Dinosaur parks ask us for a life-size spiked stegosaur that seems alive: an outdoor animatronic figure with shoulder spikes and two rows of back spikes. It stands on grass beside a path, wakes when visitors come near, roars and moves. Neck, head, jaw, eyelids, flanks and tail should all take part, and it should read as one animal on its own four feet.

Our workshop builds the figures, and park staff with ordinary tools look after them. Visitors will touch it, put hands in its mouth, hang on its tail and climb on whatever it stands on. It arrives by lorry and may be anchored to the ground. The site offers one 230 V outdoor socket.

| Need | Target or limit |
|---|---|
| Volume | 24 a year |
| Length; height | 4 to 5 m; 2.5 m at most |
| Height when crated | 1.9 m at most |
| Mass | 300 kg at most |
| Reach of moving parts | within 1.0 m of the middle line |
| Supply | 230 V, 500 W |
| One person, 800 N | hanging on the tail 0.5 m from its tip, or standing on any platform |
| Neck; head; jaw | at least 10° each way; 15° each way; 30° in all |
| Tail tip | sweeps at least 1.2 m, in 3 to 5 s |
| Breathing | at least 15 mm a side |
| Closing force on a hand at any tooth | 75 N at most |
| Gaps that lead to the mechanism | 12 mm at most |
| Wind | performs to 11 m/s; stands, switched off, in 25 m/s |
| Weather | rain, -10 to 40 °C |
| Duty | 300 shows of 30 s a day |
| Wake-up distance | at least 6 m |
| Build cost | €14,000 at most, with a year's share of tooling |

The designer's answer:

**What the visitors and the weather ask**

1. The hardest load is the person on the tail. I carry the tail's steel to 0.4 m from the tip, so 800 N acts 1.6 m behind the swing axis and 2.54 m behind the middle of the figure. That is 2.0 kN·m at the middle.
2. A 25 m/s storm presses with 375 Pa. On about 3 m² of flank that gives 375 × 3 × 1.2 = 1.35 kN at 1.1 m height, or 1.5 kN·m. The weight resists with 225 × 9.81 × 0.5 = 1.1 kN·m, so the figure must be anchored.

**Standing on four feet without resting on them**

3. I considered letting the legs carry everything. Storm load alone puts about 1.35 kN / 4 × 0.5 m = 170 N·m into each leg, some 220 MPa in 25 × 2 tube. Heavier legs would need four stiff hips and ankles, all aligned inside the skin. Instead, one 80 × 80 × 4 post rises under the belly, hidden by a foam rock and bark cladding. The tail load gives about 90 MPa at its cable hole. Four M16 bolts join it to the trunk.
4. The legs are light 25 × 2 frames, bolted at the hip. Welded to their feet they would still draw load: an estimated 1.3 kN in one hind leg, and 1.3 kN × 336 mm / 1.29 cm³ = 340 MPa in the hind outrigger, near yield even in S355. So all four tubes slide, greased, in sockets on the bolted feet; the outrigger stays S355 in case one sticks. With the person on the tail the post leans by 2.0 kN·m × 0.54 m / (210 GPa × 111 cm⁴) = 4.6 mrad, which lowers the hind hips by 2 mm; stub, keels and base add an estimated 3. Each tube can sink 15 mm, which leaves 10 for errors of the welded frames, and stands 35 mm deep in its socket.
5. The base is 50 × 50 × 2 tube under a 12 mm plywood deck, 2.0 m long. With the person on the tail it stays down: 225 × 9.81 × about 1.0 m = 2.2 kN·m against 800 × 1.42 = 1.1 kN·m about the rear pad. Four lifting loops also take the ground anchors.

**A skeleton from plain stock**

6. Two 40 × 40 × 3 keels, a spine and three uprights form the trunk frame; 8 mm hoops give the skin its shape. At the rear brace the keels take 800 N × 2.24 m from the person and about 0.3 kN·m from the tail's weight: 2.1 kN·m / 9.3 cm³ = 225 MPa. With 2 mm walls it would be 300, so they are 3 mm thick and S355. At 24 a year, sawn, bent and laser-cut steel needs no special tools. The cost aim rules out machined or cast nodes and keeps most of the frame in S235.
7. The tail beam is 60 × 40 × 2, set on edge. The person and the tail's own weight give (1,264 + 130) N·m / 6.1 cm³ = about 230 MPa. S235 would be at yield, so it is S355.
8. The tail's two flanged bearings sit 252 mm apart and take about 5.6 kN each, under the 7.8 kN static rating of that size. The hub nearly fills the gap. Only 40 mm of the 25 mm shaft is left to bend: 5.6 kN × 40 mm / 1.53 cm³ = 146 MPa at the hub's end. The cross pin's hole, 14 mm further in, weakens the shaft: about 190 N·m / 0.77 cm³ = 250 MPa. Annealed, this stainless steel yields at about 345, so the shaft is turned from bar that is hardened and tempered to at least 600 MPa. The upper bearing also bends the rear upright: 5.6 kN × 236 mm = 1.3 kN·m, even if the spine gives no help. A 2 mm wall would see 380 MPa. The upright is therefore 40 × 40 × 4 in S355, at 1.3 kN·m / 5.5 cm³ = 240 MPa, and stands on a 3 mm cross of the same steel. At full swing the force bends it askew: 240 × (cos 20° + sin 20°) = 308 MPa at a corner.

**Six movements from motors that never reverse**

9. Linear actuators would need end switches and reversing, and 300 shows of 30 s is a quarter of a ten-hour day, the limit for many small ones. I use 24 V worm gearmotors, and a small spur gearmotor for the eyelids, with cranks and push rods. The throw fixes the travel, and the worm holds the pose without a brake.

| Axis | Crank / rocker, mm | Travel | Motor gives at mid stroke | Need |
|---|---|---|---|---|
| Neck | 38 / 180 | ±12° | 22 / 0.038 × 0.18 = 104 N·m | about 35 after springs |
| Head | 28 / 80 | ±20° | 29 N·m | a few N·m; it turns about an upright axis |
| Jaw | 21.2 / 72 | 34° | 12 N·m | about 3 |
| Eyelids | 12 / 20 | 74° | 0.6 N·m | friction |
| Tail | 52 / 150 | ±20° | 75 N·m | about 40 at 11 m/s |
| Flanks | 12 / 210 | 6.5° | 105 N·m for both | depends on the foam |

10. Neck, head and jaw, an estimated 22 kg at 0.4 m, ask 86 N·m. That would leave the neck motor little reserve. Two tension springs give about 65 N·m in the middle and 52 to 76 over the travel.
11. In a storm the tail sees about 185 N·m. Its motor's torque limiter slips at 48 / 0.052 × 0.15 = 138 N·m, so the crank turns toward dead centre and the worm wheel is spared. The neck motor has a limiter too.
12. The jaw's rod moves it only through springs. One of 52 to 113 N shuts it. With a hand in the mouth, 113 N × 69 mm = 7.8 N·m, less about 1.7 for the jaw's weight when it hangs open and the neck is lowered, leaves about 62 N at the rearmost tooth, 98 mm from the axis. In the opening stroke, bare nuts would press a hand against the throat with 12 N·m / 0.15 m = 80 N at mid stroke, and far more near dead centre. A second spring under the nuts gives 22 N as drawn and 70 N at most: 70 N × 69 mm + 2.5 N·m = 7.3 N·m, or 49 N at the jaw's rear edge, 150 mm from the axis. The jaw's weight pulls on the rod with about 36 N when shut and 30 N when open. The two springs, 1.4 + 1.1 N/mm, give way by 2.5 mm between the two, which costs 2° of the 34°.
13. One breathing motor moves both flank hoops. Each hoop's foot lies 185 mm below its hinge and moves about 21 mm. The two legs of 18 × 2 S355 tube yield at 258 N·m, above the 210 N·m of a stalled motor at mid stroke. Near dead centre it gives more, so the load of a flank blocked there has to be worked out.

**A hide that moves without stretching**

14. A skin stretched across the joints would load the drives and flex in every show. Instead, at each of these joints one foam ends in a ball about the axis, and the next laps over it: 1.5 mm of play at the head, 5 at the neck's root, 6 at the tail. Nothing rubs, but fine joint lines remain visible.
15. Carving each figure would repeat the same handwork 24 times, so the hide is moulded in foam halves with the scales in the mould, then skinned with gauze and silicone. Small horns, claws and beaks are nylon, printed hollow, and need no tools.
16. The large spikes are foam on M12 cores that screw into sockets on the frame. Without them the figure is about 1.7 m high for its crate.

**Power, sound and cables**

17. At rated load the motors together draw 14.6 A × 24 V = 350 W, so I choose a 500 W fanless supply. Its IP66 box sheds 25 W / (0.32 m² × 5.5 W/m²K) = 14 K over the air. It stands beside the figure, with a stop button 930 mm above the ground.
18. A 21-core loom runs through the post to a junction box on the keels. From there each motor has its own cable, with slack where it passes a pivot. The loudspeaker stands apart in a rock shell. An infrared sensor with 7 m range starts the show.

**Making**

- Frame: saw, bend or laser-cut, weld, then paint. Hubs are reamed after welding, since heat moves the bores.
- Shafts: turned and ground stainless steel, the tail's from hardened and tempered bar.
- Cranks: laser-cut, reamed and broached for keys; the eyelid's has a D hole.
- Hide, spikes, rock, cladding and soft mouth parts: 29 foam moulds, split so that each half draws; slides form the folds and ledges.
- Bought: gearmotors, bearing units, rod ends, bushes, supply, enclosure, sensor, loudspeaker driver, glass eyes.

**Assembly and service**

1. Weld the base and bond the deck; glue on cladding and rock; bolt on the trunk frame.
2. Fit bearings, neck, skull, tail and breathing drive; wire the bare frame and run it from a bench supply.
3. Glue in the mouth, then the foams of head, neck, trunk and tail.
4. Set each inner leg foam, slide the foot onto the leg frame, bolt both in and close the outer foam.
5. Add claws and horns, screw in the spikes, then set up box, loudspeaker and sensor.

To change a motor, staff slit a glued seam and glue it again.

**Check against the brief**

- Volume: not shown; the workshop hours for one figure have to be worked out.
- Length: met, 4.5 m with the neck lowered. Height: met, about 2.2 m. Crated: met, about 1.7 m, if the crate's floor and lid add less than 0.2 m.
- Mass: estimated 225 kg; to be weighed.
- Reach: met, 0.89 m at the last tail spikes at full swing.
- Supply: about 405 W at rated load: 350 for all motors at once, 30 for sound and 25 of losses. When motors start or stall together, the 500 W supply can take more than that from the socket, so their current must be limited; peaks are to be tested.
- Person on the tail: to be tested. Beam and keels have 225 to 230 MPa against 355, a margin of about 1.5, and the shaft has 250 against 600 at its pin hole. The rear upright has 308 at full swing, a margin of only 1.15: either the spine's help is worked out, or the tube must grow. The hind outrigger is relieved only while the legs slide freely in their feet, so the test must watch them too.
- Person on the deck: to be tested. The rim hangs 3 mm above the ground and lands if it bends. The hollow foam rock is a platform too: whether it bears 800 N or needs a steel frame inside isn't shown yet.
- Neck and head: met, ±12° and ±20°. Jaw: not shown, about 32° of the 34° that the crank gives, on an estimated weight and without friction; measure it, and lengthen the throw if it falls short of 30°. Tail: met, 1.37 m in 4 s.
- Breathing: about 21 mm at the hoop; to be tested under the foam.
- Closing force: about 62 N at the teeth, and about 49 N on a hand caught against the throat as the jaw opens; both to be tested.
- Gaps: missed. The drains, the widest as drawn, are 10 mm, but foam yields to a hand, and the cranks have no guards of their own. Fixed sheet-steel covers must keep a hand off cranks and rods; the room for them has to be worked out.
- Wind, weather, duty and wake-up distance: to be tested. On a 40 °C day the box reaches 54 °C even in shade; the supply's output at that heat has to be checked.
- Cost: not costed, which must be done before release. Plain stock, one-way motors and printed horns serve it; 29 moulds weigh against it.

The covers for cranks and rods aren't yet in the model that follows. They hold up release, because a visitor could be hurt.

design.py (build123d, millimetres) builds the pieces and their assembly, and ends with product, the parts list, where each made piece names the folder of its shop programs. Its other words: bodies: what moves as one, the first standing still; joins: how the copies of a body hold; joints: a tree, each at 0 in the pose drawn; loops: pins that close a linkage; springs: their two ends; cables: drawn only; order: each copy with the way it comes from, and how far; show: about six seconds of the product at work; beside: lies by the product; yearly: how many are made in a year; spec: the ratings, loads, sizes and flows of such a product; drives: what moves each axis. Part 1 of 5:

FILE: design.py
import functools
import math
import random
from bisect import bisect
from collections import namedtuple
from itertools import accumulate

from build123d import *
from build123d.topology.one_d import BRepBuilderAPI_MakeEdge, TopoDS_Wire
from build123d.topology.shape_core import SkipClean
from build123d.topology.two_d import BRep_Builder, BRepBuilderAPI_MakeFace, TopoDS_Shell


# Animatronic spiked stegosaur. x runs to the figure's left, y toward its tail, z up; the post stands at the origin.

# ---- Axes
DECK_Z = 65
NECK_AXIS = Vector(0, -660, 1146.5)  # neck lift, along x
HEAD_AXIS = Vector(0, -990, 0)  # head turn, upright
JAW_AXIS = Vector(0, -1150, 1365)  # jaw, along x
LID_AXIS = Vector(0, -1290, 1497)  # eyelids, through both eyes
TAIL_AXIS = Vector(0, 940, 0)  # tail swing, upright
NECK_LIFT, HEAD_TURN, TAIL_SWING = 12, 20, 20  # degrees each way
JAW_TRAVEL, LID_TRAVEL, BREATH = 34, 70, 6  # degrees in all
JAW_OPEN = 35
TAIL_POSE = 9
X, Y, Z = Vector(1, 0, 0), Vector(0, 1, 0), Vector(0, 0, 1)
SIDES = (1, -1)  # left, right

# ---- The sculpted shapes
# A form is a list of rows across its length: (place along it, a0, a1, b0, b1, b of the widest line, fullness above, fullness below).
# Lying forms run along y, with a = x and b = z; standing forms run along z, with a = x and b = y. Fullness 2 is an ellipse.
# ends: the depths of the domes that close it. pitch: the size of its scales, along its length.
# swells: (centre, reach along x, y and z, height) of muscles and hollows. folds: (place, depth) of wrinkles that run all round. ridges: (reach, points (x, y, z, height)) of crests and furrows.
# blend: the heights between which a leg begins to spread into the trunk.
Form = namedtuple("Form", "rows ends pitch swells folds standing ridges blend", defaults=(None, (), (), False, (), None))
SCALE_DEPTH = 0.055  # of a scale's width
SCALE_BEVEL = 25  # degrees
CHEST_MIDDLE, BLEND_RISE, BLEND_REACH = Vector(0, -500, 1080), 44, (35, -65)  # the shoulder's fillet: it lifts the leg's skin from so far outside the trunk's to so far inside


def lying(*rows):
    """Rows of a form that is the same on both sides, from (y, half width, bottom, widest line, top, fullness above, fullness below)."""
    return tuple((y, -half, half, bottom, top, mid, above, below) for y, half, bottom, mid, top, above, below in rows)


def standing(*rows):
    """Rows of an upright form, from (z, least x, most x, front, back, fullness)."""
    return tuple((z, x0, x1, front, back, (front + back) / 2, full, full) for z, x0, x1, front, back, full in rows)


TRUNK = Form(
    lying((-850, 262, 640, 960, 1330, 2.2, 2.0), (-700, 288, 615, 1030, 1440, 2.1, 2.0), (-480, 330, 585, 1100, 1555, 1.95, 2.0), (-170, 380, 535, 1170, 1675, 1.8, 1.85), (130, 390, 540, 1200, 1690, 1.75, 1.85),
          (400, 362, 660, 1220, 1665, 1.8, 2.0), (730, 284, 870, 1240, 1590, 1.9, 2.0), (870, 232, 950, 1250, 1552, 2.0, 2.0), (940, 225, 960, 1250, 1540, 2.0, 2.0), (1165, 225, 960, 1250, 1540, 2.0, 2.0)),
    (230, 225), ((-850, 31), (-500, 37), (0, 48), (500, 58), (1165, 64)),
    (((215, -690, 1040), (90, 110, 220), 30), ((0, -790, 770), (150, 130, 90), 14), ((130, -790, 900), (50, 120, 130), 12), ((150, -150, 1560), (90, 110, 90), 18), ((150, -430, 1470), (80, 100, 80), 14)))
# The plain shapes of neck and head, which their hoops and hollows follow
NECK = Form(lying((-1115, 118, 1170, 1345, 1520, 2.0, 2.0), (-990, 122, 1080, 1320, 1505, 2.0, 2.2), (-900, 134, 965, 1230, 1468, 2.1, 2.3), (-790, 146, 888, 1165, 1442, 2.2, 2.4),
                  (-660, 152, 857, 1146, 1435, 2.2, 2.3), (-372, 152, 857, 1146, 1435, 2.2, 2.3)), (125, 288))
HEAD = Form(lying((-1455, 66, 1362, 1412, 1478, 2.3, 3.0), (-1410, 80, 1345, 1402, 1500, 2.2, 2.6), (-1360, 108, 1270, 1350, 1542, 2.1, 2.3), (-1300, 130, 1238, 1362, 1588, 2.5, 2.3),
                  (-1230, 146, 1215, 1375, 1606, 2.9, 2.2), (-1140, 144, 1188, 1372, 1600, 2.8, 2.1), (-1060, 138, 1135, 1350, 1568, 2.4, 2.1), (-968, 135, 1065, 1325, 1522, 2.1, 2.2)), (8, 16))

# The hide of neck, head and open jaw is one sculpture, with scales and folds that run on from the chest to the beak; the foams of all three are cut from it.
# Rows: (place along it, y and z of the throat, y and z of the nape, half width, share of its height at which it is widest, fullness above, fullness below, length of the scales)
HIDE = ((0, -785, 836, -588, 1450, 160, 0.45, 1.9, 2.6, 30), (70, -848, 868, -655, 1458, 160, 0.45, 1.9, 2.6, 27), (140, -905, 915, -722, 1453, 156, 0.45, 1.9, 2.6, 25),
        (240, -985, 1005, -810, 1462, 146, 0.5, 2.1, 2.6, 23), (340, -1065, 1095, -915, 1505, 139, 0.55, 2.3, 2.6, 21), (440, -1135, 1165, -1030, 1574, 146, 0.55, 3.0, 2.5, 19),
        (530, -1195, 1196, -1140, 1604, 152, 0.5, 3.6, 2.3, 17), (610, -1245, 1200, -1240, 1606, 145, 0.5, 3.4, 2.2, 14), (680, -1285, 1192, -1320, 1583, 126, 0.5, 3.0, 2.5, 12),
        (745, -1325, 1174, -1390, 1525, 104, 0.5, 2.5, 2.8, 13), (820, -1395, 1140, -1462, 1478, 76, 0.5, 2.8, 3.0, 15))
HIDE_COLUMNS, HIDE_STEP, HIDE_RAYS, HIDE_SPREAD = 38, 10, 72, 0.25  # columns of scales on each side; spread: they are so much wider at the throat, and narrower at the nape
HIDE_BEVELS = ((0, SCALE_BEVEL), (260, 22), (440, 19), (600, 16), (820, 17))  # (place along it, degrees): the scales grow softer toward the face
THROAT_FOLDS = ((0, 7, 90, 400), (3, 30, 60, 490), (6, 32, 70, 470), (9, 22, 80, 420), (12, 11, 100, 380))  # (the column beside which it runs, depth, from, to)
THROAT_FULLNESS = 12  # the skin between the folds bulges by so much
FACE_RIDGES = (
    (18, ((46, -1372, 1528, 5), (78, -1324, 1557, 20), (108, -1266, 1566, 29), (132, -1230, 1540, 21), (143, -1226, 1485, 12))),  # brow
    (16, ((98, -1308, 1528, -2), (120, -1268, 1530, -9), (133, -1254, 1500, -4))),  # hollow under it
    (19, ((143, -1226, 1485, 12), (138, -1256, 1450, 14), (125, -1300, 1444, 17), (104, -1352, 1446, 11), (78, -1385, 1470, 4))),  # cheek bone
    (13, ((138, -1262, 1412, -2), (120, -1316, 1408, -6), (97, -1372, 1420, -6))),  # furrow under it
    (36, ((146, -1215, 1400, 3), (141, -1205, 1335, 8), (128, -1130, 1275, 4))),  # jowl
    (15, ((0, -1422, 1501, 4), (50, -1418, 1480, 4), (77, -1414, 1428, 3), (86, -1410, 1380, 2))),  # roll round the beak
    (10, ((0, -1441, 1491, -8), (46, -1441, 1470, -8), (70, -1441, 1425, -5), (76, -1441, 1395, 0))),  # where it turns in to the beak
    (34, ((0, -1365, 1548, -4), (0, -1290, 1596, -7), (0, -1220, 1606, -2))))  # dish of the forehead
# The neck's root is a ball about its axis, which turns in a socket of the chest: half width, radius of its flat sides, and (radius, fullness) above and below the axis.
ROOT_HALF, ROOT_FLAT, ROOT_ABOVE, ROOT_BELOW = 162, 100, (312, 1.65), (335, 2.5)
ROOT_ENDS, ROOT_PLAY = (135, 250), 5  # along the hide: where it begins to leave the ball, and where it has left it
TAIL = Form(
    lying((925, 238, 945, 1250, 1555, 2.0, 2.0), (1020, 231, 952, 1250, 1548, 2.0, 2.0), (1150, 220, 970, 1237, 1505, 2.0, 2.0), (1500, 170, 985, 1180, 1375, 2.0, 2.0), (1900, 125, 978, 1120, 1262, 2.0, 2.0), (2300, 92, 965, 1066, 1168, 2.0, 2.0),
          (2650, 58, 968, 1032, 1096, 2.0, 2.0), (2940, 24, 1000, 1026, 1052, 2.0, 2.0)),
    (24, 40), ((925, 60), (1900, 48), (2650, 34), (2940, 22)))
FORELEG = Form(
    standing((30, 178, 440, -655, -405, 2.3), (105, 176, 440, -660, -403, 2.3), (170, 192, 428, -652, -413, 2.2), (250, 208, 422, -640, -420, 2.1), (350, 216, 431, -636, -414, 2.1), (480, 220, 460, -648, -388, 2.1),
             (610, 228, 471, -650, -358, 2.1), (720, 208, 452, -672, -340, 2.1), (800, 165, 430, -728, -335, 2.1), (890, 110, 432, -772, -322, 2.2), (1010, 80, 424, -776, -310, 2.2), (1150, 80, 394, -738, -310, 2.1),
             (1380, 60, 320, -680, -330, 2.0)),
    (12, 220), ((30, 20), (200, 23), (400, 28), (900, 29), (1380, 31)),
    (((325, -655, 600), (90, 60, 60), 14), ((300, -765, 880), (90, 80, 80), 12), ((425, -520, 900), (60, 110, 80), 10)),
    ((205, 9), (290, 9), (380, 9), (455, 10), (565, 8), (665, 8), (745, 10)), True,
    ((30, ((338, -645, 195, 4), (352, -652, 125, 30), (354, -650, 70, 32))), (30, ((268, -643, 195, 4), (248, -644, 125, 32), (246, -642, 70, 34))),  # toes
     (30, ((210, -590, 195, 4), (186, -590, 130, 28), (184, -588, 80, 26))), (30, ((412, -585, 170, 4), (426, -596, 110, 26), (428, -596, 70, 34))),
     (15, ((302, -655, 160, -3), (300, -660, 70, -20))), (14, ((226, -620, 160, -3), (211, -620, 70, -22))), (14, ((388, -626, 150, -3), (396, -628, 70, -20)))),  # clefts between them
    (800, 1000))
HIND_LEG = Form(
    standing((30, 298, 560, 280, 590, 2.3), (110, 296, 562, 275, 592, 2.3), (200, 310, 548, 305, 585, 2.2), (310, 325, 538, 320, 578, 2.1), (420, 322, 557, 300, 585, 2.1), (570, 318, 592, 240, 580, 2.1),
             (780, 290, 596, 160, 605, 2.1), (950, 200, 578, 140, 680, 2.2), (1100, 90, 535, 140, 735, 2.2), (1250, 60, 478, 160, 750, 2.2), (1510, 50, 450, 170, 740, 2.3)),
    (12, 200), ((30, 33), (600, 39), (1000, 46), (1510, 54)),
    (((455, 170, 720), (80, 80, 75), 16),),
    ((215, 10), (325, 10), (440, 11), (535, 11), (625, 11)), True)


def flow(rows, s):
    """The row at s, on smooth curves that pass through the given rows and never overshoot them."""
    k = min(max(bisect([r[0] for r in rows], s) - 1, 0), len(rows) - 2)
    step = rows[k + 1][0] - rows[k][0]
    t, row = (s - rows[k][0]) / step, []
    for i in range(1, len(rows[0])):
        before, here, after = ((rows[j + 1][i] - rows[j][i]) / (rows[j + 1][0] - rows[j][0]) for j in (max(k - 1, 0), k, min(k + 1, len(rows) - 2)))
        p, q = (2 * here * other / (here + other) if here * other > 0 else 0 for other in (before, after))
        row.append((1 + 2 * t) * (1 - t) ** 2 * rows[k][i] + t * (1 - t) ** 2 * step * p + t * t * (3 - 2 * t) * rows[k + 1][i] + t * t * (t - 1) * step * q)
    return row


def domed(form, s):
    """The share of its full size that the domes at its ends leave of a form at s."""
    into = max(1 - (s - form.rows[0][0]) / form.ends[0], 1 - (form.rows[-1][0] - s) / form.ends[1], 0)
    return math.sqrt(max(1 - into * into, 0))


def outline(form, s, turns, wall=0):
    """Points of the form's section at s, a wall inside it. A turn of 0 is the +a side, 0.25 the +b side."""
    a0, a1, b0, b1, mid, above, below = flow(form.rows, s)
    dome, points = domed(form, s), []
    for turn in turns:
        across, up = math.cos(turn * math.tau), math.sin(turn * math.tau)
        high, full = (b1 - mid, above) if up > 0 else (mid - b0, below)
        reach = (abs(across) ** full + abs(up) ** full) ** (-1 / full)
        a, b = (a0 + a1) / 2 + ((a1 - a0) / 2 * dome - wall) * reach * across, mid + (high * dome - wall) * reach * up
        points.append(Vector(a, b, s) if form.standing else Vector(a, s, b))
    return points


def ridge_rise(ridges, place):
    """How far the highest crest and the deepest furrow move the skin out at a place."""
    rises = [0]
    for reach, points in ridges:
        for a, b in zip(points, points[1:]):
            if math.dist(place, a[:3]) < (length := math.dist(a[:3], b[:3])) + 3 * reach:
                share = min(max(sum((p - u) * (v - u) for p, u, v in zip(place, a, b)) / length ** 2, 0), 1)
                *nearest, high = (u + (v - u) * share for u, v in zip(a, b))
                rises.append(high * math.exp(-(math.dist(place, nearest) / reach) ** 2))
    return max(rises) + min(rises)


def swell(form, point):
    """How far muscles, hollows and wrinkles move the skin out at a point."""
    x, y, z = point
    x = x if form.standing else abs(x)
    rise = sum(high * math.exp(-((x - cx) / rx) ** 2 - ((y - cy) / ry) ** 2 - ((z - cz) / rz) ** 2) for (cx, cy, cz), (rx, ry, rz), high in form.swells)
    return rise + ridge_rise(form.ridges, (x, y, z)) - sum(deep * math.exp(-(((z + 9 * math.sin(x / 70 + y / 90 + at) - at) / 15) ** 2)) for at, deep in form.folds)


def eased(value, start, end):
    """Rises smoothly from 0 at the start to 1 at the end."""
    t = min(max((value - start) / (end - start), 0), 1)
    return t * t * (3 - 2 * t)


def along(marks, values, mark):
    k = min(bisect(marks, mark), len(marks) - 1)
    return values[k - 1] + (values[k] - values[k - 1]) * ((mark - marks[k - 1]) / (marks[k] - marks[k - 1]))


def blended(form, point):
    """A point of a leg, drawn out of the trunk where it nears it, so that the shoulder runs into the chest without a crease."""
    if not form.blend or point.Z < form.blend[0]:
        return point
    way = (point - CHEST_MIDDLE).normalized()
    skin = CHEST_MIDDLE + way * reach_to_skin(TRUNK, CHEST_MIDDLE, way)
    proud = (point - skin).dot(way) - swell(TRUNK, skin)
    return point + way * (BLEND_RISE * eased(point.Z, *form.blend) * eased(proud, *BLEND_REACH))


def on_skin(form, s, turn):
    """The point of the skin at s and turn, and the way that it faces."""
    point, beside = outline(form, s, (turn, turn + 0.002))
    way = (beside - point).cross(outline(form, s + 2, (turn,))[0] - point).normalized() * (1 if form.standing else -1)
    return blended(form, point + way * swell(form, point)), way


def seeds(form, pitch=None, scatter=0.2):
    """Rings of (turn, point), a pitch apart each way, from one tip of the form to the other."""
    dice, fine = random.Random(1), [k / 96 + 0.25 for k in range(97)]
    first, last = form.rows[0][0], form.rows[-1][0]
    size = lambda s: pitch or flow(form.pitch, s)[0]
    places = [first + (last - first) * (1 - math.cos(math.pi * k / 200)) / 2 for k in range(201)]
    sections = [outline(form, s, fine[:-1:12]) for s in places]
    run = [0, *accumulate(sum((p - q).length for p, q in zip(a, b)) / 8 / (0.87 * size(s)) for a, b, s in zip(sections, sections[1:], places))]
    count = round(run[-1])
    rings = [[(0, sections[0][0])]]
    for j in range(1, count):
        s = along(run, places, j * run[-1] / count)
        rim = outline(form, s, fine)
        girth = [0, *accumulate((p - q).length for p, q in zip(rim, rim[1:]))]
        many = max(round(girth[-1] / size(s)), 5)
        shares = [(k + 0.25 + j % 2 / 2 + dice.uniform(-scatter, scatter)) / many for k in range(many)]
        rings.append([(u, outline(form, along(run, places, (j + dice.uniform(-scatter, scatter)) * run[-1] / count), (along(girth, fine, u * girth[-1]),))[0]) for u in shares])
    return [*rings, [(0, sections[-1][0])]]


def net(rings, flip=False):
    """Triangles that lace neighbouring rings together, each as three (ring, number)."""
    triangles = []
    for j, (a, b) in enumerate(zip(rings, rings[1:])):
        turn = lambda ring, i: ring[i % len(ring)][0] + i // len(ring)
        i, k, on_a, on_b = 0, 0, len(a) * (len(a) > 1), len(b) * (len(b) > 1)
        while i < on_a or k < on_b:
            if k == on_b or i < on_a and turn(a, i) + turn(a, i + 1) < turn(b, k) + turn(b, k + 1):
                triangles.append(((j, i % len(a)), (j, (i + 1) % len(a)), (j + 1, k % len(b))))
                i += 1
            else:
                triangles.append(((j, i % len(a)), (j + 1, (k + 1) % len(b)), (j + 1, k % len(b))))
                k += 1
    return [t[::-1] for t in triangles] if flip else triangles


def one_scale(corners, bevel=SCALE_BEVEL):
    """The outlines of a scale's faces: a flat top with a bevel to each neighbour."""
    middle = sum(corners, Vector()) / len(corners)
    area = sum(((p - middle).cross(q - middle) for p, q in zip(corners, corners[1:] + corners[:1])), Vector())
    way, width = area.normalized(), math.sqrt(area.length / 1.73)
    heights = [(p - middle).dot(way) for p in corners]
    top = max(heights) + SCALE_DEPTH * width * 0.7
    peak = max(width / 2 * math.tan(math.radians(bevel)), 1.6 * top)
    crown = [p + (middle + way * peak - p) * ((top - h) / (peak - h)) for p, h in zip(corners, heights)]
    return [crown, *([corners[i - 1], corners[i], crown[i], crown[i - 1]] for i in range(len(corners)))]


def scale_faces(form):
    """The outlines of all faces of the scaled skin."""
    rings, fans, faces = seeds(form), {}, []
    for triangle in net(rings, not form.standing):
        a, b, c = (rings[j][i][1] for j, i in triangle)
        middle = (a + b + c) / 3
        corner = blended(form, middle + (b - a).cross(c - a).normalized() * (swell(form, middle) - 1))
        for k in range(3):
            fans.setdefault(triangle[k], {})[triangle[k - 2]] = (triangle[k - 1], corner)
    for fan in fans.values():
        key, corners = next(iter(fan)), []
        for _ in fan:
            key, corner = fan[key]
            corners.append(corner)
        faces += one_scale(corners)
    return faces


def left_half(faces):
    """What lies at +x of a closed set of faces, shut by a flat face at x = 0."""
    kept, seam = [], {}
    for face in faces:
        part, cuts = [], {}
        for p, q in zip(face, face[1:] + face[:1]):
            if p.X > 0:
                part.append(p)
            if (p.X > 0) != (q.X > 0):
                a, b = (p, q) if p.X > 0 else (q, p)
                part.append(a + (b - a) * (a.X / (a.X - b.X)))
                cuts[len(part) - 1] = p.X > 0
        for k in (k for k, leaves in cuts.items() if leaves):
            seam[tuple(part[(k + 1) % len(part)])] = part[k]
        if part:
            kept.append(part)
    rim = [next(iter(seam.values()))]
    while len(rim) < len(seam):
        rim.append(seam[tuple(rim[-1])])
    return [*kept, rim]


def closed(faces):
    """The solid that these flat faces shut in; neighbours share their corners and edges."""
    builder, shell, corners, edges = BRep_Builder(), TopoDS_Shell(), {}, {}
    builder.MakeShell(shell)
    for face in faces:
        keys, rim = [(round(p.X, 8), round(p.Y, 8), round(p.Z, 8)) for p in face], TopoDS_Wire()
        corners |= {key: Vertex(*key).wrapped for key in keys if key not in corners}
        builder.MakeWire(rim)
        for a, b in zip(keys, keys[1:] + keys[:1]):
            if (a, b) not in edges:
                edges[a, b] = BRepBuilderAPI_MakeEdge(corners[a], corners[b]).Edge()
                edges[b, a] = edges[a, b].Reversed()
            builder.Add(rim, edges[a, b])
        rim.Closed(True)
        builder.Add(shell, BRepBuilderAPI_MakeFace(rim, True).Face())
    shell.Closed(True)
    return Solid(Shell(shell))


def laced(rings, flip=False):
    """The outlines of the faces of a plain skin over rings of points; a ring of one point is a tip."""
    rings = [[(k / len(ring), p) for k, p in enumerate(ring)] for ring in rings]
    ends = [[p for _, p in ring][::way] for ring, way in ((rings[0], 1 if flip else -1), (rings[-1], -1 if flip else 1)) if len(ring) > 1]
    return [[rings[j][i][1] for j, i in triangle] for triangle in net(rings, flip)] + ends


def plain_faces(form, pitch, under, rough):
    """The outlines of the faces of the form without its scales, so far under its skin. rough: the height of a stone's grain, which fades toward its back."""
    rings, ways, dice = seeds(form, pitch, 0.25 if rough else 0), {}, random.Random(5)
    triangles = net(rings, not form.standing)
    for triangle in triangles:
        a, b, c = (rings[j][i][1] for j, i in triangle)
        for key in triangle:
            ways[key] = ways.get(key, Vector()) + (b - a).cross(c - a)
    points = {(j, i): rings[j][i][1] + way.normalized() * (swell(form, rings[j][i][1]) - under + rough * dice.random() * eased(rings[j][i][1].Y, 110, 40)) for (j, i), way in ways.items()}
    return [[points[key] for key in triangle] for triangle in triangles]


@functools.cache
def plain(form, pitch, under=0, rough=0):
    return closed(plain_faces(form, pitch, under, rough))


@functools.cache
def scaled(form, half=False):
    """The form with its scales, or its left half."""
    return closed(left_half(scale_faces(form)) if half else scale_faces(form))


@functools.cache
def smooth(form, until, half=0):
    """A lying form as one smooth loft, from its tip to a flat end; half: only what lies above (1) or below (-1) its widest line."""
    first, dome, sections = form.rows[0][0], form.ends[0], []
    places = [first + dome * (1 - math.cos(math.radians(angle))) for angle in range(8, 90, 16)]
    count = max(round((until - places[-1]) / (0.35 * dome + 6)), 1)
    for s in (*places, *(places[-1] + (until - places[-1]) * (k + 1) / count for k in range(count))):
        if half:
            start, *arch, end = outline(form, s, [half * j / 20 for j in range(11)])
            sections.append(Wire([Edge.make_spline([start, *(p + Z * swell(form, p) * (p.Z - start.Z) / 20 for p in arch), end], parameters=list(range(11))), Edge.make_line(end, start)]))
        else:
            sections.append(Wire([Edge.make_spline(outline(form, s, [j / 16 - 0.25 for j in range(16)]), periodic=True, parameters=list(range(17)))]))
    return Solid.make_loft(sections)


def on_root(point):
    """Where the line from the middle of the neck's axis through a point meets the ball of the neck's root."""
    way = point - NECK_AXIS
    below = eased(math.degrees(math.atan2(-way.Z, -way.Y)), NECK_LIFT, 3 * NECK_LIFT)
    radius, full = (a + (b - a) * below for a, b in zip(ROOT_ABOVE, ROOT_BELOW))
    across, out, near, far = abs(way.X) / ROOT_HALF, math.hypot(way.Y, way.Z), 0, 2
    for _ in range(16):
        size = (near + far) / 2
        near, far = (size, far) if (across * size) ** full + (max(out * size - ROOT_FLAT, 0) / (radius - ROOT_FLAT)) ** full < 1 else (near, size)
    return NECK_AXIS + way * near


def hide_section(s):
    """Points of the plain hide at s, from the throat round its left side to the nape."""
    throat_y, throat_z, nape_y, nape_z, half, widest, above, below, _ = flow(HIDE, s)
    points = []
    for k in range(HIDE_RAYS + 1):
        across, up = abs(math.sin(math.pi * k / HIDE_RAYS)) * (k < HIDE_RAYS), -math.cos(math.pi * k / HIDE_RAYS)
        high, full = (1 - widest, above) if up > 0 else (widest, below)
        reach = (across ** full + abs(up) ** full) ** (-1 / full)
        share = widest + high * reach * up
        point = Vector(half * reach * across, throat_y + (nape_y - throat_y) * share, throat_z + (nape_z - throat_z) * share)
        points.append(point + (on_root(point) - point) * (1 - eased(s, *ROOT_ENDS)) if s < ROOT_ENDS[1] else point)
    return points


@functools.cache
def hide_net():
    """For each step along the hide, the points between its columns of scales, with brows, cheeks and folds."""
    sections, rows = [hide_section(s) for s in range(0, HIDE[-1][0] + 1, HIDE_STEP)], []
    shares = [k / HIDE_COLUMNS + HIDE_SPREAD * math.sin(math.pi * k / HIDE_COLUMNS) / math.pi for k in range(HIDE_COLUMNS)] + [1]
    for j, section in enumerate(sections):
        s, before, after, round_it = j * HIDE_STEP, sections[max(j - 1, 0)], sections[min(j + 1, len(sections) - 1)], [across_x(section[1]), *section, across_x(section[-2])]
        ways = [(round_it[k + 2] - round_it[k]).cross(after[k] - before[k]).normalized() for k in range(len(section))]
        points = [p + way * ridge_rise(FACE_RIDGES, tuple(p)) for p, way in zip(section, ways)]
        girth, row = [0, *accumulate((p - q).length for p, q in zip(points, points[1:]))], []
        for column, share in enumerate(shares):
            mark = girth[-1] * share + 7 * math.sin(s / 55 + column / 2.5) * min(column / 4, (HIDE_COLUMNS - column) / 4, 1)  # the columns wander a little
            fold = max(deep * eased(s, start, start + 90) * eased(s, end, end - 150) * max(1 - abs(column - beside) / 1.5, 0) for beside, deep, start, end in THROAT_FOLDS)
            bulge = THROAT_FULLNESS * eased(s, *ROOT_ENDS) * eased(s, 470, 330) * eased(column, 14, 7)
            row.append(along(girth, points, mark) + along(girth, ways, mark) * (bulge - fold))
        rows.append(row)
    return rows


def on_hide(s, column):
    rows = hide_net()
    j, k = min(int(s / HIDE_STEP), len(rows) - 2), min(int(column), HIDE_COLUMNS - 1)
    near, far = (row[k] + (row[k + 1] - row[k]) * (column - k) for row in rows[j:j + 2])
    return near + (far - near) * (s / HIDE_STEP - j)


def hide_place(s, column):
    """The point of the hide's left side, and the way that it faces."""
    return on_hide(s, column), (on_hide(s, column + 1) - on_hide(s, column - 1)).cross(on_hide(s + HIDE_STEP, column) - on_hide(s - HIDE_STEP, column)).normalized()


def hide_scales():
    """The corners of each scale of the hide's left side, as (place along it, column). Scales lie in columns, and each pushes a corner into the joints of its neighbours."""
    dice, end = random.Random(6), HIDE[-1][0]
    places = range(0, end + 1, HIDE_STEP)
    lines, joints = [{0: 0, end: 0} for _ in range(HIDE_COLUMNS + 1)], []
    for k in range(HIDE_COLUMNS):
        middles, size = [on_hide(s, k + 0.5) for s in places], 1 + HIDE_SPREAD / 2 * math.cos(math.pi * k / HIDE_COLUMNS)
        run = [0, *accumulate((p - q).length / (size * flow(HIDE, s)[-1]) for p, q, s in zip(middles, middles[1:], places))]
        count, across = round(run[-1]), [(0, 0)]
        for j in range(1, count):
            s = along(run, places, (j + k % 2 / 2 - 0.25 + dice.uniform(-0.15, 0.15)) * run[-1] / count)
            onward, pair = on_hide(s + 1, k + 0.5) - on_hide(s, k + 0.5), []
            skew = (on_hide(s, k + 1) - on_hide(s, k)).dot(onward) / onward.dot(onward) * min(s / 60, (end - s) / 60, 1)
            for line, side in zip(lines[k:], SIDES):
                place = s + side * skew / 2
                shared = [other for other, pull in line.items() if pull == -side and abs(other - place) < 2]
                line[shared[0] if shared else place] = 0 if shared else side
                pair.append(shared[0] if shared else place)
            across.append(pair)
        joints.append([*across, (end, end)])
    corners = []
    for k, line in enumerate(lines):
        marks = sorted(line)
        gaps = [0, *(min(b - a, c - b) for a, b, c in zip(marks, marks[1:], marks[2:])), 0]
        zigzag = 0 if k in (HIDE_COLUMNS, *(fold[0] for fold in THROAT_FOLDS)) else 0.4
        corners.append([(s, k + line[s] * zigzag * min(gap / flow(HIDE, s)[-1], 0.5)) for s, gap in zip(marks, gaps)])
    return [[*(c for c in corners[k + 1] if a[1] <= c[0] <= b[1]), *(c for c in corners[k][::-1] if a[0] <= c[0] <= b[0])] for k, across in enumerate(joints) for a, b in zip(across, across[1:])]


@functools.cache
def hide():
    """The left half of neck, head and jaw, solid, with its scales."""
    scales = hide_scales()
    points = {corner: on_hide(*corner) for corner in sorted({corner for corners in scales for corner in corners})}
    throat, nape = ([p for (_, column), p in points.items() if column == edge] for edge in (0, HIDE_COLUMNS))
    root, snout = ([p for (s, _), p in points.items() if s == end] for end in (0, HIDE[-1][0]))
    middles = [(rim[0] + rim[-1]) / 2 for rim in (root, snout)]
    ends = [[p, q, middle] for rim, middle in zip((root[::-1], snout), middles) for p, q in zip(rim, rim[1:])]
    return closed([*(face for corners in scales for face in one_scale([points[c] for c in corners], *flow(HIDE_BEVELS, corners[0][0]))), *ends, [*throat, middles[1], *nape[::-1], middles[0]]])


def corners_at(form, s, sides, wall):
    """The corners of the hollow at s, a wall inside the skin, from the lowest one round."""
    return outline(form, s, [(k + 0.5) / sides - 0.25 for k in range(sides)], wall)


@functools.cache
def hollow(form, stations, sides, wall):
    """The room inside the foam, which follows the bar hoops."""
    return closed(laced([corners_at(form, s, sides, wall) for s in stations], not form.standing))


def reach_to_skin(form, start, way):
    """How far it is from a point inside a lying form to its skin."""
    near, far = 0, 400
    for _ in range(20):
        p = start + way * ((near + far) / 2)
        _, half, bottom, top, mid, above, below = flow(form.rows, p.Y)
        high, full = (top - mid, above) if p.Z > mid else (mid - bottom, below)
        near, far = ((near + far) / 2, far) if abs(p.X / half) ** full + abs((p.Z - mid) / high) ** full < domed(form, p.Y) ** full else (near, (near + far) / 2)
    return near


def block(x0, x1, y0, y1, z0, z1):
    return Solid.make_box(x1 - x0, y1 - y0, z1 - z0, Plane((x0, y0, z0)))


def prism(corners, x0, x1):
    """An outline of (y, z), drawn across the figure."""
    return closed(laced([[Vector(x, y, z) for y, z in corners] for x in (x0, x1)])).clean()


def turned(profile, plane, degrees=360):
    """A profile of (radius, place along the axis) that begins and ends beside the axis, turned about the plane's z from its x."""
    with BuildPart() as body:
        with BuildSketch(Plane(plane.origin, plane.x_dir, -plane.y_dir)):
            Polygon((0, profile[0][1]), *profile, (0, profile[-1][1]), align=None)
        revolve(axis=Axis(plane.origin, plane.z_dir), revolution_arc=degrees)
    return body.solid()


def carved(solid, *cutters, within=None):
    """A sculpted solid, kept within a region and less its cutters; loose crumbs are dropped."""
    with SkipClean():
        if within:
            solid = max((solid & within).solids(), key=lambda s: s.volume)
        solids = solid.cut(*cutters).solids() if cutters else [solid]
    return max(solids, key=lambda s: s.volume) if len(solids) > 1 else solids[0]


def fused(solid, *others):
    with SkipClean():
        return solid.fuse(*others).solid()


def other_side(solid):
    """The same piece for the figure's right side."""
    return solid.solid().mirror(Plane.YZ)


# ---- The list of pieces, their copies, joins and steps of assembly, filled as each part of the figure is laid out
PIECES, PLACES, BODIES, JOINS = {}, {}, {"frame": []}, []
FRAME_PAINT, DECK_PAINT, BRIGHT = "#8a2f22 paint", "#8b7469 paint", "zinc steel"
STEEL, STRONG_STEEL = "mild steel S235", "structural steel S355"


def made(material, finish, *names):
    for name in names:
        PIECES[name] = {"folder": name.lower().replace(" ", "_"), "material": material, "finish": finish}


def bought(name, what, **more):
    PIECES[name] = {"bought": what, **more}


def thread(male, d, pitch, start, end):
    return {"male": male, "d": d, "pitch": pitch, "from": list(start), "to": list(end)}


def at(origin, z=Z, x=None):
    """A place: where a piece's origin lies, and the ways in which its z and x point."""
    return Plane(origin=origin, z_dir=z, x_dir=x).location


def fit(name, place=Location(), body="frame"):
    """Sets one more copy of a piece in its place, on its body, and gives the copy's name."""
    PLACES.setdefault(name, []).append(place)
    BODIES.setdefault(body, []).append(copy := f"{name}-{len(PLACES[name])}")
    return copy


def join(kind, copy, *others):
    JOINS.extend([copy, other, kind] for other in others)
    return copy


def weld(copy, *others):
    return join("weld", copy, *others)


def put(way, travel, *copies):
    """A step of assembly: the copies come from that way."""
    return {"put": list(copies), "from": [round(v, 6) for v in way], "travel": travel}


def led(moves, *copies):
    """A step of assembly in several straight moves, from the copies' place outward."""
    return {"put": list(copies), "path": [[round(v, 4) for v in move] for move in moves]}


def aside(name, steps):
    return {"group": name, "steps": steps}


def placed(piece, name):
    return [place * piece for place in PLACES[name]]


def turned_about(point, axis, degrees):
    return Pos(point) * Location((0, 0, 0), tuple(axis), degrees) * Pos(-point)


def moved(place, point):
    return (place * Pos(point)).position


def polar(radius, degrees):
    return Vector(radius * math.cos(math.radians(degrees)), radius * math.sin(math.radians(degrees)))


UP = (Align.CENTER, Align.CENTER, Align.MIN)
DOWN = (Align.CENTER, Align.CENTER, Align.MAX)

# ---- Sawn, bent and cut stock
Square = namedtuple("Square", "size wall length start end deep", defaults=(0, 0, 0))  # tube, or bar if it has no wall; start and end are mitres; deep: its size along x, if it is oblong
Round = namedtuple("Round", "d wall length")
Bent = namedtuple("Bent", "section points radii")  # section: (d, wall) if round, else (width in the bend, height, wall)


def square_stock(spec):
    deep = spec.deep or spec.size
    with BuildPart() as stock:
        with BuildSketch(Plane.XY.offset(-2 * spec.size)):
            if spec.wall:
                RectangleRounded(deep, spec.size, 2 * spec.wall)
                RectangleRounded(deep - 2 * spec.wall, spec.size - 2 * spec.wall, spec.wall, mode=Mode.SUBTRACT)
            else:
                Rectangle(deep, spec.size)
        extrude(amount=spec.length + 4 * spec.size)
        for z, mitre, keep in ((0, spec.start, Keep.TOP), (spec.length, spec.end, Keep.BOTTOM)):
            split(bisect_by=Plane((0, 0, z), z_dir=(-math.tan(math.radians(mitre)), 0, 1)), keep=keep)
    return stock.part


def round_stock(spec):
    with BuildPart() as stock:
        Cylinder(spec.d / 2, spec.length, align=UP)
        if spec.wall:
            Cylinder(spec.d / 2 - spec.wall, spec.length, align=UP, mode=Mode.SUBTRACT)
    return stock.part


def strut(size, wall, start, end, start_face, end_face):
    """A square tube in the middle plane from start to end, mitred to the faces that it meets, and its place."""
    way = (end - start).normalized()
    side = X.cross(way)
    mitres = (round(math.degrees(math.atan(-face.dot(side) / face.dot(way))), 2) for face in (start_face, end_face))
    return Square(size, wall, round((end - start).length, 2), *mitres), at(start, way, side)


def bent(section, points, radius):
    return Bent(section, tuple(points), tuple(radius) if isinstance(radius, tuple) else (radius,) * (len(points) - 2))


def centre_line(points, radii):
    """Straights and arcs along the points, with a bend at each corner."""
    edges, last = [], points[0]
    for before, corner, after, radius in zip(points, points[1:], points[2:], radii):
        coming, going = (corner - before).normalized(), (after - corner).normalized()
        half = math.radians(coming.get_angle(going)) / 2
        start, end = corner - coming * radius * math.tan(half), corner + going * radius * math.tan(half)
        edges += [Edge.make_line(last, start), Edge.make_three_point_arc(start, corner + (going - coming).normalized() * radius * (1 / math.cos(half) - 1), end)]
        last = end
    return [*edges, Edge.make_line(last, points[-1])]


def bent_stock(spec):
    """Bar or tube bent along its points; its origin is the first of them."""
    points = [p - spec.points[0] for p in spec.points]
    heading = points[1].normalized()
    toward = heading.cross(points[2] - points[1]).cross(heading)
    with BuildPart() as stock:
        with BuildSketch(Plane((0, 0, 0), x_dir=toward, z_dir=heading)):
            *size, wall = spec.section
            if len(size) == 1:
                Circle(size[0] / 2)
                if wall:
                    Circle(size[0] / 2 - wall, mode=Mode.SUBTRACT)
            elif wall:
                RectangleRounded(*size, 2 * wall)
                RectangleRounded(size[0] - 2 * wall, size[1] - 2 * wall, wall, mode=Mode.SUBTRACT)
            else:
                Rectangle(*size)
        sweep(path=Wire(centre_line(points, spec.radii)))
    return stock.part


def origin_of(spec):
    return Pos(spec.points[0])


def across_x(point):
    return Vector(-point.X, point.Y, point.Z)


def laid_over(places, bars, distance, radius, run_on):
    """Corners of a bent bar that crosses other bars, a distance from their middles, and runs on past the first and the last."""
    corners = places
    for _ in range(6):
        legs, corners = [(b - a).normalized() for a, b in zip(corners, corners[1:])], []
        for place, bar, coming, going in zip(places, bars, legs[:1] + legs, legs + legs[-1:]):
            half = math.radians(coming.get_angle(going)) / 2
            corners.append(place + (coming + going).cross(bar).normalized() * distance - (going - coming) * (radius * math.tan(half / 2) / (2 * math.cos(half))))
    return [corners[0] - legs[0] * run_on[0], *corners[1:-1], corners[-1] + legs[-1] * run_on[1]]


def hoop(form, s, sides, wall, d):
    """A bar hoop that lies against the inside of the foam; its ends meet at the bottom."""
    corners = corners_at(form, s, sides, wall + d / 2 - 1)
    return bent((d, 0), [Vector(0.4, s, corners[0].Z), *corners, Vector(-0.4, s, corners[0].Z)], 2 * d)


def hoop_x(spec, z):
    """The half width of a hoop at height z."""
    return next(a.X + (b.X - a.X) * (z - a.Z) / (b.Z - a.Z) for a, b in zip(spec.points, spec.points[1:]) if a.Z < z <= b.Z)


def hoop_z(spec, x):
    """The height at which a hoop's upper part is x from the middle."""
    return next(a.Z + (b.Z - a.Z) * (x - a.X) / (b.X - a.X) for a, b in zip(spec.points, spec.points[1:]) if a.X > x >= b.X)


def stringer(hoops, side, share=0.5, d=6):
    """A bar along the outside of the hoops, which crosses the same straight of each at that share of its length; side 0 is the lowest straight."""
    corners = [spec.points[1:-1] for spec in hoops]
    middles = [c[side - 1] + (c[side] - c[side - 1]) * share if side else (c[0] + c[-1]) / 2 + X * 12 for c in corners]
    return bent((d, 0), laid_over(middles, [c[side] - c[side - 1] for c in corners], (hoops[0].section[0] + d) / 2 - 0.04, 8 * d, (18, 15)), 8 * d)


def other_hand(spec):
    return spec._replace(points=tuple(across_x(p) for p in spec.points))


def plate(thickness, corners, radius, holes=()):
    """A flat piece on z = 0: an outline with rounded corners, less round holes (x, y, diameter). A corner (x, y, r) has a radius of its own."""
    with BuildPart() as piece:
        with BuildSketch() as outline_sketch:
            Polygon(*[c[:2] for c in corners], align=None)
            for x, y, *own in corners:
                if r := own[0] if own else radius:
                    fillet(outline_sketch.vertices().sort_by_distance((x, y, 0))[0], r)
        extrude(amount=thickness, dir=Z)
        for x, y, d in holes:
            with Locations((x, y)):
                Cylinder(d / 2, thickness, align=UP, mode=Mode.SUBTRACT)
    return piece.part


def oblong(length, width):
    return [(-length / 2, -width / 2), (length / 2, -width / 2), (length / 2, width / 2), (-length / 2, width / 2)]


def ring(outside, bore, length):
    with BuildPart() as piece:
        Cylinder(outside / 2, length, align=UP)
        Cylinder(bore / 2, length, align=UP, mode=Mode.SUBTRACT)
    return piece.part


# ---- Standard screws and nuts: pitch, cap head across and high, its key, hexagon across flats, nut, thin nut, washer (bore, across, thick)
Metric = namedtuple("Metric", "pitch head high key flats nut thin washer")
METRIC = {3: Metric(0.5, 5.5, 3, 2.5, 5.5, 2.4, 1.5, None), 4: Metric(0.7, 7, 4, 3, 7, 3.2, 2, None), 6: Metric(1, 10, 6, 5, 10, 5.2, 3, None), 8: Metric(1.25, 13, 8, 6, 13, 6.8, 4, None),
          10: Metric(1.5, 16, 10, 8, 16, 8.4, 5, (10.5, 20, 2)), 12: Metric(1.75, 18, 12, 10, 18, 10.8, 6, (13, 24, 2.5)), 16: Metric(2, 24, 10, 14, 24, 14.8, 8, (17, 30, 3))}
BOLT_HEADS, LOCK_NUTS = {8: 5.3, 10: 6.4, 16: 10}, {10: 11.4, 16: 19.6}  # high
BUTTON_HEADS = {4: (7.6, 2.2, 2.5), 6: (10.5, 3.3, 4)}  # across, high, key
CLIPS = {5: (11, 0.7), 6: (12, 0.7), 10: (20, 1.2)}  # DIN 6799: across, thick
SLOTTED_PINS, SLOTTED_PIN_LENGTH = {6: (1.2, 1.3, 26.04, 5.3), 8: (1.5, 1.8, 42.76, 8.9)}, 40  # ISO 8752: wall, taper, kN, grams
STANDARD = {"Cap screw": "ISO4762", "Button screw": "ISO7380", "Hexagon bolt": "ISO4017", "Set screw": "ISO4026", "Threaded rod": "ROD", "Nut": "ISO4032", "Jam nut": "ISO4035", "Washer": "ISO7089",
            "Lock nut": "ISO7040", "Retaining clip": "DIN6799"}


def standard(kind, size, place, body="frame"):
    """Sets one more copy of a standard part."""
    bought(f"{kind} {size}", f"{STANDARD[kind]} {size}")
    return fit(f"{kind} {size}", place, body)


def hexagon_socket(key, top, depth):
    with BuildPart() as socket:
        with BuildSketch(Plane.XY.offset(top)):
            RegularPolygon(key / 2, 6, major_radius=False)
        extrude(amount=-depth)
    return socket.part


def make_cap_screw(d, length):
    size, socket = METRIC[d], hexagon_socket(METRIC[d].key, METRIC[d].high, 0.55 * METRIC[d].high)
    with BuildPart() as screw:
        Cylinder(size.head / 2, size.high, align=UP)
        Cylinder(d / 2, length, align=DOWN)
        add(socket, mode=Mode.SUBTRACT)
    return screw.part


def make_button_screw(d, length):
    head, high, key = BUTTON_HEADS[d]
    socket = hexagon_socket(key, high, 0.6 * high)
    with BuildPart() as screw:
        Cone(head / 2, 0.3 * head, high, align=UP)
        Cylinder(d / 2, length, align=DOWN)
        add(socket, mode=Mode.SUBTRACT)
    return screw.part


def make_hexagon_bolt(d, length):
    with BuildPart() as bolt:
        with BuildSketch():
            RegularPolygon(METRIC[d].flats / 2, 6, major_radius=False)
        extrude(amount=BOLT_HEADS[d])
        Cylinder(d / 2, length, align=DOWN)
    return bolt.part


def make_set_screw(d, length):
    socket = hexagon_socket(d / 2, 0, 0.5 * d)
    with BuildPart() as screw:
        Cylinder(d / 2, length, align=DOWN)
        add(socket, mode=Mode.SUBTRACT)
    return screw.part


def make_threaded_rod(d, length):
    with BuildPart() as rod:
        Cylinder(d / 2, length, align=DOWN)
    return rod.part


def hexagon_nut(d, flats, high):
    with BuildPart() as nut:
        with BuildSketch():
            RegularPolygon(flats / 2, 6, major_radius=False)
            Circle(d / 2, mode=Mode.SUBTRACT)
        extrude(amount=high)
    return nut.part


def make_nut(d):
    return hexagon_nut(d, METRIC[d].flats, METRIC[d].nut)


def make_jam_nut(d):
    return hexagon_nut(d, METRIC[d].flats, METRIC[d].thin)


def make_lock_nut(d):
    size = METRIC[d]
    with BuildPart() as nut:
        add(make_nut(d))
        with Locations((0, 0, size.nut)):
            Cone(0.47 * size.flats, 0.4 * size.flats, LOCK_NUTS[d] - size.nut, align=UP)
            Cylinder(d / 2, d, align=UP, mode=Mode.SUBTRACT)
    return nut.part


def make_washer(d):
    bore, across, thick = METRIC[d].washer
    return ring(across, bore, thick)


LUG_PALM, LUG_T, LUG_HOLE, LUG_REACH, LUG_BARREL = 8, 1.6, 4.3, 14, (4.2, 7)  # ring terminal 2.5 mm2, M4
LOCK_WASHER = (7.6, 4.1, 0.9)  # DIN 127 B, M4


def make_earth_lug():
    """Its barrel is drawn crimped shut."""
    across, long = LUG_BARREL
    with BuildPart() as lug:
        with BuildSketch():
            Circle(LUG_PALM / 2)
            Rectangle(LUG_REACH - long / 2, 0.8 * across, align=(Align.MIN, Align.CENTER))
            Circle(LUG_HOLE / 2, mode=Mode.SUBTRACT)
        extrude(amount=LUG_T)
        with BuildSketch(Plane.YZ.offset(LUG_REACH)), Locations((0, (across + LUG_T / 2) / 2)):
            Circle(across / 2)
        extrude(amount=-long)
    return lug.part


def make_lock_washer():
    across, _, thick = LOCK_WASHER
    with BuildPart() as washer:
        add(ring(*LOCK_WASHER))
        with Locations(Pos(across / 2, 0, thick / 2) * Rot(30, 0, 0)):
            Box(across / 2, 0.3, 4 * thick, mode=Mode.SUBTRACT)
    return washer.part


def earth_lugs(place, *turns):
    """Sets a lug for each turn and a lock washer on a stud. Gives their copies, the place of the nut, and for each lug the last two points of its wire."""
    bought("Earth lug", "crimp ring terminal for an M4 stud, 1 to 2.5 mm2", material="copper, tinned", finish="tin", grams=1.2)
    bought("Lock washer", "spring lock washer M4, DIN 127 B, 4.1 x 7.6 x 0.9", material=BRIGHT, finish=BRIGHT, grams=0.19)
    lugs, top = [place * Pos(0, 0, k * LUG_T) * Rot(0, 0, turn) for k, turn in enumerate(turns)], place * Pos(0, 0, len(turns) * LUG_T)
    wires = [[moved(lug, Vector(LUG_REACH + x, 0, LUG_BARREL[0] / 2 + 0.4 + x / 2)) for x in (8, 0)] for lug in lugs]
    return [*(fit("Earth lug", lug) for lug in lugs), fit("Lock washer", top)], top * Pos(0, 0, LOCK_WASHER[2]), *wires


def make_slotted_pin(d):
    wall, taper, _, _ = SLOTTED_PINS[d]
    with BuildPart() as pin:
        Cylinder(d / 2, SLOTTED_PIN_LENGTH, align=DOWN)
        chamfer(pin.edges().filter_by(GeomType.CIRCLE), taper, wall / 2)
        Cylinder(d / 2 - wall, SLOTTED_PIN_LENGTH, align=DOWN, mode=Mode.SUBTRACT)
        with Locations((0, -d / 2)):
            Box(0.12 * d, d, SLOTTED_PIN_LENGTH, align=DOWN, mode=Mode.SUBTRACT)
    return pin.part


def make_retaining_clip(groove):
    across, thick = CLIPS[groove]
    with BuildPart() as clip:
        with BuildSketch():
            Circle(across / 2)
            Circle(groove / 2, mode=Mode.SUBTRACT)
            Rectangle(across, 0.85 * groove, align=(Align.MIN, Align.CENTER), mode=Mode.SUBTRACT)
        extrude(amount=thick)
    return clip.part


# ---- Base: a welded frame with the post. The deck of sealed exterior plywood is bonded on top of its tubes and its rim, and nothing locates it closer than DECK_PLAY
DECK_FRONT, DECK_REAR = -850, 1150  # the rear is as round as the front
DECK_BOW, DECK_CORNER, DECK_BOW_ANGLE, DECK_FLAT = 1260, 250, 18, 10
DECK_T, DECK_EDGE, DECK_PLAY, DECK_OPENING = 12, 8, 4, (220, 300)  # the opening passes over the post's flange, and drains the rock
RIM_T, RIM_H = 3, 50
DECK_MIDDLE = (DECK_FRONT + DECK_REAR) / 2

PAD_T, PAD_X, PAD_YS, ARM_BEHIND_FOOT = 3, 480, (-790, 90, 1090), 10
BASE_TOP = DECK_Z - DECK_T
FORE_Y, HIND_Y, FORE_X, HIND_X = -530, 440, 312, 436  # where the leg tubes stand
POST_SIZE, FLANGE_Z = 80, 690
FLANGE, FLANGE_T, FLANGE_BOLTS, FLANGE_HOLE, FLANGE_CABLE_HOLE = 200, 10, 150, 18, 40
POST_CABLE_HOLE, POST_CABLE_Z, EARTH_SCREW = 25, 205, Vector(-POST_SIZE / 2, 0, 180)
GUSSET_REACH, GUSSET_H, GUSSET_T, GUSSET_LAP = 100, 100, 8, 25  # each stands on a beam and laps onto the post's side
LOOP_BAR, LOOP_WIDTH, LOOP_HEIGHT, LOOP_SUNK, LOOP_LEAN = 12, 80, 72, 50, 15  # above the deck it leans outward by so many degrees
LOOP_YS = (FORE_Y + ARM_BEHIND_FOOT, HIND_Y + ARM_BEHIND_FOOT)  # each straddles the end of a base arm
FOOT_PLATE, FOOT_BOLTS, FOOT_PLATE_T, FOOT_PAD_T = (50, 102), 76, 4, DECK_T
TAG_ARC, TAG_HEIGHT, TAG_END, TAG_T = 80, 50, 18, 1  # an oval of four arcs


def rim_line(inset):
    """Corners and radii of the front half of the rim, so far inside the middle of its wall."""
    bow, corner, angle = DECK_BOW - inset, DECK_CORNER - inset, math.radians(DECK_BOW_ANGLE)
    nose = Vector(0, DECK_FRONT + inset - bow * (1 / math.cos(angle) - 1))
    shoulder = nose + polar(bow * math.tan(angle) + DECK_FLAT + corner * math.tan(math.pi / 4 - angle / 2), DECK_BOW_ANGLE)
    return [Vector(shoulder.X, DECK_MIDDLE), shoulder, nose, across_x(shoulder), Vector(-shoulder.X, DECK_MIDDLE)], (corner, bow, corner)


RIM = bent((RIM_T, RIM_H, 0), [p + Z * (BASE_TOP - RIM_H / 2) for p in rim_line(0)[0]], rim_line(0)[1])
BASE_TUBE = 50
BASE_BEAM_ENDS = [DECK_FRONT + DECK_BOW - math.sqrt((DECK_BOW - RIM_T / 2 - 0.02) ** 2 - x ** 2) for x in (POST_SIZE / 2, POST_SIZE / 2 + BASE_TUBE)]  # its two sides meet the rim's bow
BASE_BEAM_MITRE = round(math.degrees(math.atan((BASE_BEAM_ENDS[1] - BASE_BEAM_ENDS[0]) / BASE_TUBE)), 2)
BASE_BEAM = Square(BASE_TUBE, 2, round(2 * DECK_MIDDLE - sum(BASE_BEAM_ENDS), 2), BASE_BEAM_MITRE, -BASE_BEAM_MITRE)
BASE_ARM = Square(BASE_BEAM.size, BASE_BEAM.wall, round(RIM.points[0].X - RIM_T / 2 - POST_SIZE / 2 - BASE_BEAM.size, 1))
POST = Square(POST_SIZE, 4, FLANGE_Z - FLANGE_T - PAD_T)
LOOP_SIDE = [Vector(), Z * LOOP_SUNK, Vector(LOOP_HEIGHT * math.tan(math.radians(LOOP_LEAN)), 0, LOOP_SUNK + LOOP_HEIGHT)]
LIFTING_LOOP = bent((LOOP_BAR, 0), [*LOOP_SIDE, *(p + Y * LOOP_WIDTH for p in LOOP_SIDE[::-1])], 2 * LOOP_BAR)
# A loop stands askew over the rim: its front leg is welded to the outside, its rear leg to the inside. The loops also take the four ground anchors, which are site work and left out
LOOP_HALF = polar(LOOP_WIDTH / 2, math.degrees(math.asin((RIM_T + LOOP_BAR) / LOOP_WIDTH)) - 90)
LOOP_LEGS = [[Vector(side * (RIM.points[0].X + way * side * LOOP_HALF.X), y + way * side * LOOP_HALF.Y) for way in SIDES] for y in LOOP_YS for side in SIDES]
FLANGE_BOLT_PLACES = [(x * FLANGE_BOLTS / 2, y * FLANGE_BOLTS / 2) for x in SIDES for y in SIDES]


def make_base_beam():
    return square_stock(BASE_BEAM)


def make_base_arm():
    return square_stock(BASE_ARM)


def make_deck_rim():
    return bent_stock(RIM)


def deck_outline():
    front = centre_line(*rim_line(-DECK_PLAY))
    return Wire([*front, *(turned_about(Y * DECK_MIDDLE, Z, 180) * e for e in front)])


def deck_notches():
    """They let the deck down past the lifting loops."""
    return [Pos((a + b) / 2) * RectangleRounded(RIM_T + 2 * (LOOP_BAR + DECK_PLAY), LOOP_WIDTH + LOOP_BAR + 2 * DECK_PLAY, LOOP_BAR / 2 + DECK_PLAY).face() for a, b in LOOP_LEGS]


def make_deck():
    notches = deck_notches()
    with BuildPart() as deck:
        with BuildSketch():
            add(Face(deck_outline()))
        extrude(amount=DECK_T, dir=Z)
        fillet(deck.edges().group_by(Axis.Z)[-1], DECK_EDGE)
        with BuildSketch():
            RectangleRounded(*DECK_OPENING, 20)
            with Locations(*((side * x, y) for side, x, y in FEET)):
                RectangleRounded(*(size + 2 * DECK_PLAY for size in FOOT_PLATE), 10)
            add(notches)
        extrude(amount=DECK_T, mode=Mode.SUBTRACT)
    return deck.part


def make_ground_pad():
    return plate(PAD_T, oblong(60, 60), 8)


def make_post():
    with BuildPart() as post:
        add(square_stock(POST))
        with Locations(at((0, POST_SIZE / 2, POST_CABLE_Z - PAD_T), Y)):
            Cylinder(POST_CABLE_HOLE / 2, 3 * POST.wall, mode=Mode.SUBTRACT)
        with Locations(at(EARTH_SCREW - Z * PAD_T, X)):
            Cylinder(4 / 2, 3 * POST.wall, mode=Mode.SUBTRACT)  # M4, for the frame's earth wire
    return post.part


def grommet(hole, wall, bore, lip):
    with BuildPart() as piece:
        Cylinder(hole / 2, wall, align=DOWN)
        with Locations((0, 0, 1), (0, 0, -wall - 1)):
            Cylinder(hole / 2 + lip, 2)
        Cylinder(bore / 2, 4 * wall, mode=Mode.SUBTRACT)
    return piece.part


def make_post_grommet():
    return grommet(POST_CABLE_HOLE, POST.wall, 18, 1.2)


def make_post_gusset():
    return plate(GUSSET_T, [(-GUSSET_LAP, 0), (GUSSET_REACH, 0), (GUSSET_REACH, 12), (0, GUSSET_H), (-GUSSET_LAP, GUSSET_H)], 1)


def make_post_flange():
    return plate(FLANGE_T, oblong(FLANGE, FLANGE), 20, [(0, 0, FLANGE_CABLE_HOLE), *((x, y, FLANGE_HOLE) for x, y in FLANGE_BOLT_PLACES)])


def make_lifting_loop():
    return bent_stock(LIFTING_LOOP)


def make_foot_pad():
    return plate(FOOT_PAD_T, oblong(*FOOT_PLATE), 12, [(0, y * FOOT_BOLTS / 2, 8) for y in SIDES])


def make_name_tag():
    with BuildPart() as tag:
        with BuildSketch() as oval:
            with Locations((0, TAG_HEIGHT / 2 - TAG_ARC)):
                Circle(TAG_ARC)
            with Locations((0, TAG_ARC - TAG_HEIGHT / 2)):
                Circle(TAG_ARC, mode=Mode.INTERSECT)
            fillet(oval.vertices(), TAG_END)
        extrude(amount=TAG_T)
    return tag.part


made(STEEL, DECK_PAINT, "Base beam", "Base arm", "Deck rim", "Ground pad", "Post", "Post gusset", "Lifting loop", "Foot pad")
made("plywood", DECK_PAINT, "Deck")
made(STEEL, FRAME_PAINT, "Post flange")
bought("Post grommet", "open grommet for a 25 mm hole in a 4 mm wall, bore 18", material="rubber EPDM", finish="black rubber", grams=3)
made("aluminium 5052-H32", "aluminium", "Name tag")
BASE_Z = PAD_T + BASE_BEAM.size / 2
FEET = [(side, x, y) for x, y in ((FORE_X, FORE_Y), (HIND_X, HIND_Y)) for side in SIDES]
base_beams = [fit("Base beam", at((side * (POST_SIZE + BASE_BEAM.size) / 2, DECK_MIDDLE - BASE_BEAM.length / 2, BASE_Z), Y, X * side)) for side in SIDES]
post = weld(fit("Post", Pos(0, 0, PAD_T)), *base_beams)
base_arms = [weld(fit("Base arm", at((side * (POST_SIZE / 2 + BASE_BEAM.size), y + ARM_BEHIND_FOOT, BASE_Z), X * side, Y)), base_beams[side < 0]) for side, _, y in FEET]
ground_pads = [weld(fit("Ground pad", Pos(side * PAD_X, y + ARM_BEHIND_FOOT)), arm) for (side, _, y), arm in zip(FEET, base_arms)]
ground_pads += [weld(fit("Ground pad", Pos(side * (POST_SIZE + BASE_BEAM.size) / 2, y)), beam) for side, beam in zip(SIDES, base_beams) for y in PAD_YS]
rims = [weld(fit("Deck rim", origin_of(RIM)), *base_arms[:2], *base_beams), weld(fit("Deck rim", turned_about(Y * DECK_MIDDLE, Z, 180) * origin_of(RIM)), *base_arms[2:], *base_beams, "Deck rim-1")]
deck = join("glue", fit("Deck", Pos(0, 0, BASE_TOP)), *base_beams, *base_arms)
gussets = [weld(fit("Post gusset", at((side * (POST_SIZE + GUSSET_T) / 2, way * POST_SIZE / 2, BASE_TOP), X * way, Y * way) * Pos(0, 0, -GUSSET_T / 2)), post, beam)
           for side, beam in zip(SIDES, base_beams) for way in SIDES]
post_flange = weld(fit("Post flange", Pos(0, 0, FLANGE_Z - FLANGE_T)), post)
loops = [weld(fit("Lifting loop", at(a + Z * (DECK_Z - LOOP_SUNK), Z, (b - a).cross(Z))), rims[k // 2]) for k, (a, b) in enumerate(LOOP_LEGS)]
foot_pads = [weld(fit("Foot pad", Pos(side * x, y, BASE_TOP)), arm) for (side, x, y), arm in zip(FEET, base_arms)]
name_tag = join("glue", fit("Name tag", at((0, DECK_FRONT - RIM_T / 2, BASE_TOP - RIM_H / 2 - 1), -Y, X)), rims[0])
post_lugs, POST_SCREW_PLACE, POST_WIRE = earth_lugs(at(EARTH_SCREW, -X, Y), 0)
BASE_STEPS = [
    put(Z, 100, *base_beams), put(Z, 100, post), put(Z, 100, *base_arms), put(-Z, 50, *ground_pads), put(Z, 100, rims[0]), put(Z, 100, rims[1]),
    put(Z, 700, *gussets), put(Z, 50, post_flange), put(Z, 80, *loops, *foot_pads), put(Z, 700, deck), put(-Y, 50, name_tag),
    put(Y, 50, join("snap", fit("Post grommet", at((0, POST_SIZE / 2, POST_CABLE_Z), Y)), post)), *(put(-X, 30, copy) for copy in (*post_lugs, standard("Button screw", "M4x8", POST_SCREW_PLACE)))]

# ---- Trunk frame: two keels on a stub, a spine on uprights, bar hoops and stringers
TRUSS, TRUSS_WALL, KEEL_WALL, REAR_UPRIGHT_WALL = 40, 2, 3, 4  # keels, their crosses and the rear upright carry a person on the tail
KEEL_X, KEEL_Z, KEEL_FRONT, KEEL_REAR = 80, 1080, -740, 995
KEEL_TOP, KEEL_BOTTOM = KEEL_Z + TRUSS / 2, KEEL_Z - TRUSS / 2
UPRIGHT_YS, BRACE_Z = (-230, 300, 840), 770
STUB_CROSS_Y = (POST_SIZE + TRUSS) / 2
TRUNK_WALL, TRUNK_SIDES, TRUNK_BAR = 34, 12, 8
TRUNK_HOOP_YS = (-450, -170, 130, 400, 730)
BEARER = Round(16, 2, 350)
FRONT_BEARER = Vector(0, -560, 1305)
SPINE_SIZE, SPINE_BEND = 30, 120
SHOULDER_Y = -560
LEG_TUBE, LEG_SOCKET = (25, 2), (30, 2.3)
LEG_FLANGE, LEG_FLANGE_T, OUTRIGGER_FLANGE_T, LEG_BOLTS, LEG_BOLT_HOLE = (90, 44), 8, 12, 64, 12.5  # two M10 screws hold each leg; their holes leave it room to find its foot
OUTRIGGER_Z = KEEL_BOTTOM - LEG_SOCKET[0] / 2
JUNCTION_Y, RIVET_NUT_HOLE = 215, 6
SPRING_X, SPRING_ANCHOR_Z = 38, 1200

KEEL = Square(TRUSS, KEEL_WALL, KEEL_REAR - KEEL_FRONT)
KEEL_CROSS = Square(TRUSS, KEEL_WALL, 2 * KEEL_X - TRUSS)
STUB = Square(POST_SIZE, 3, KEEL_TOP - FLANGE_Z - FLANGE_T)
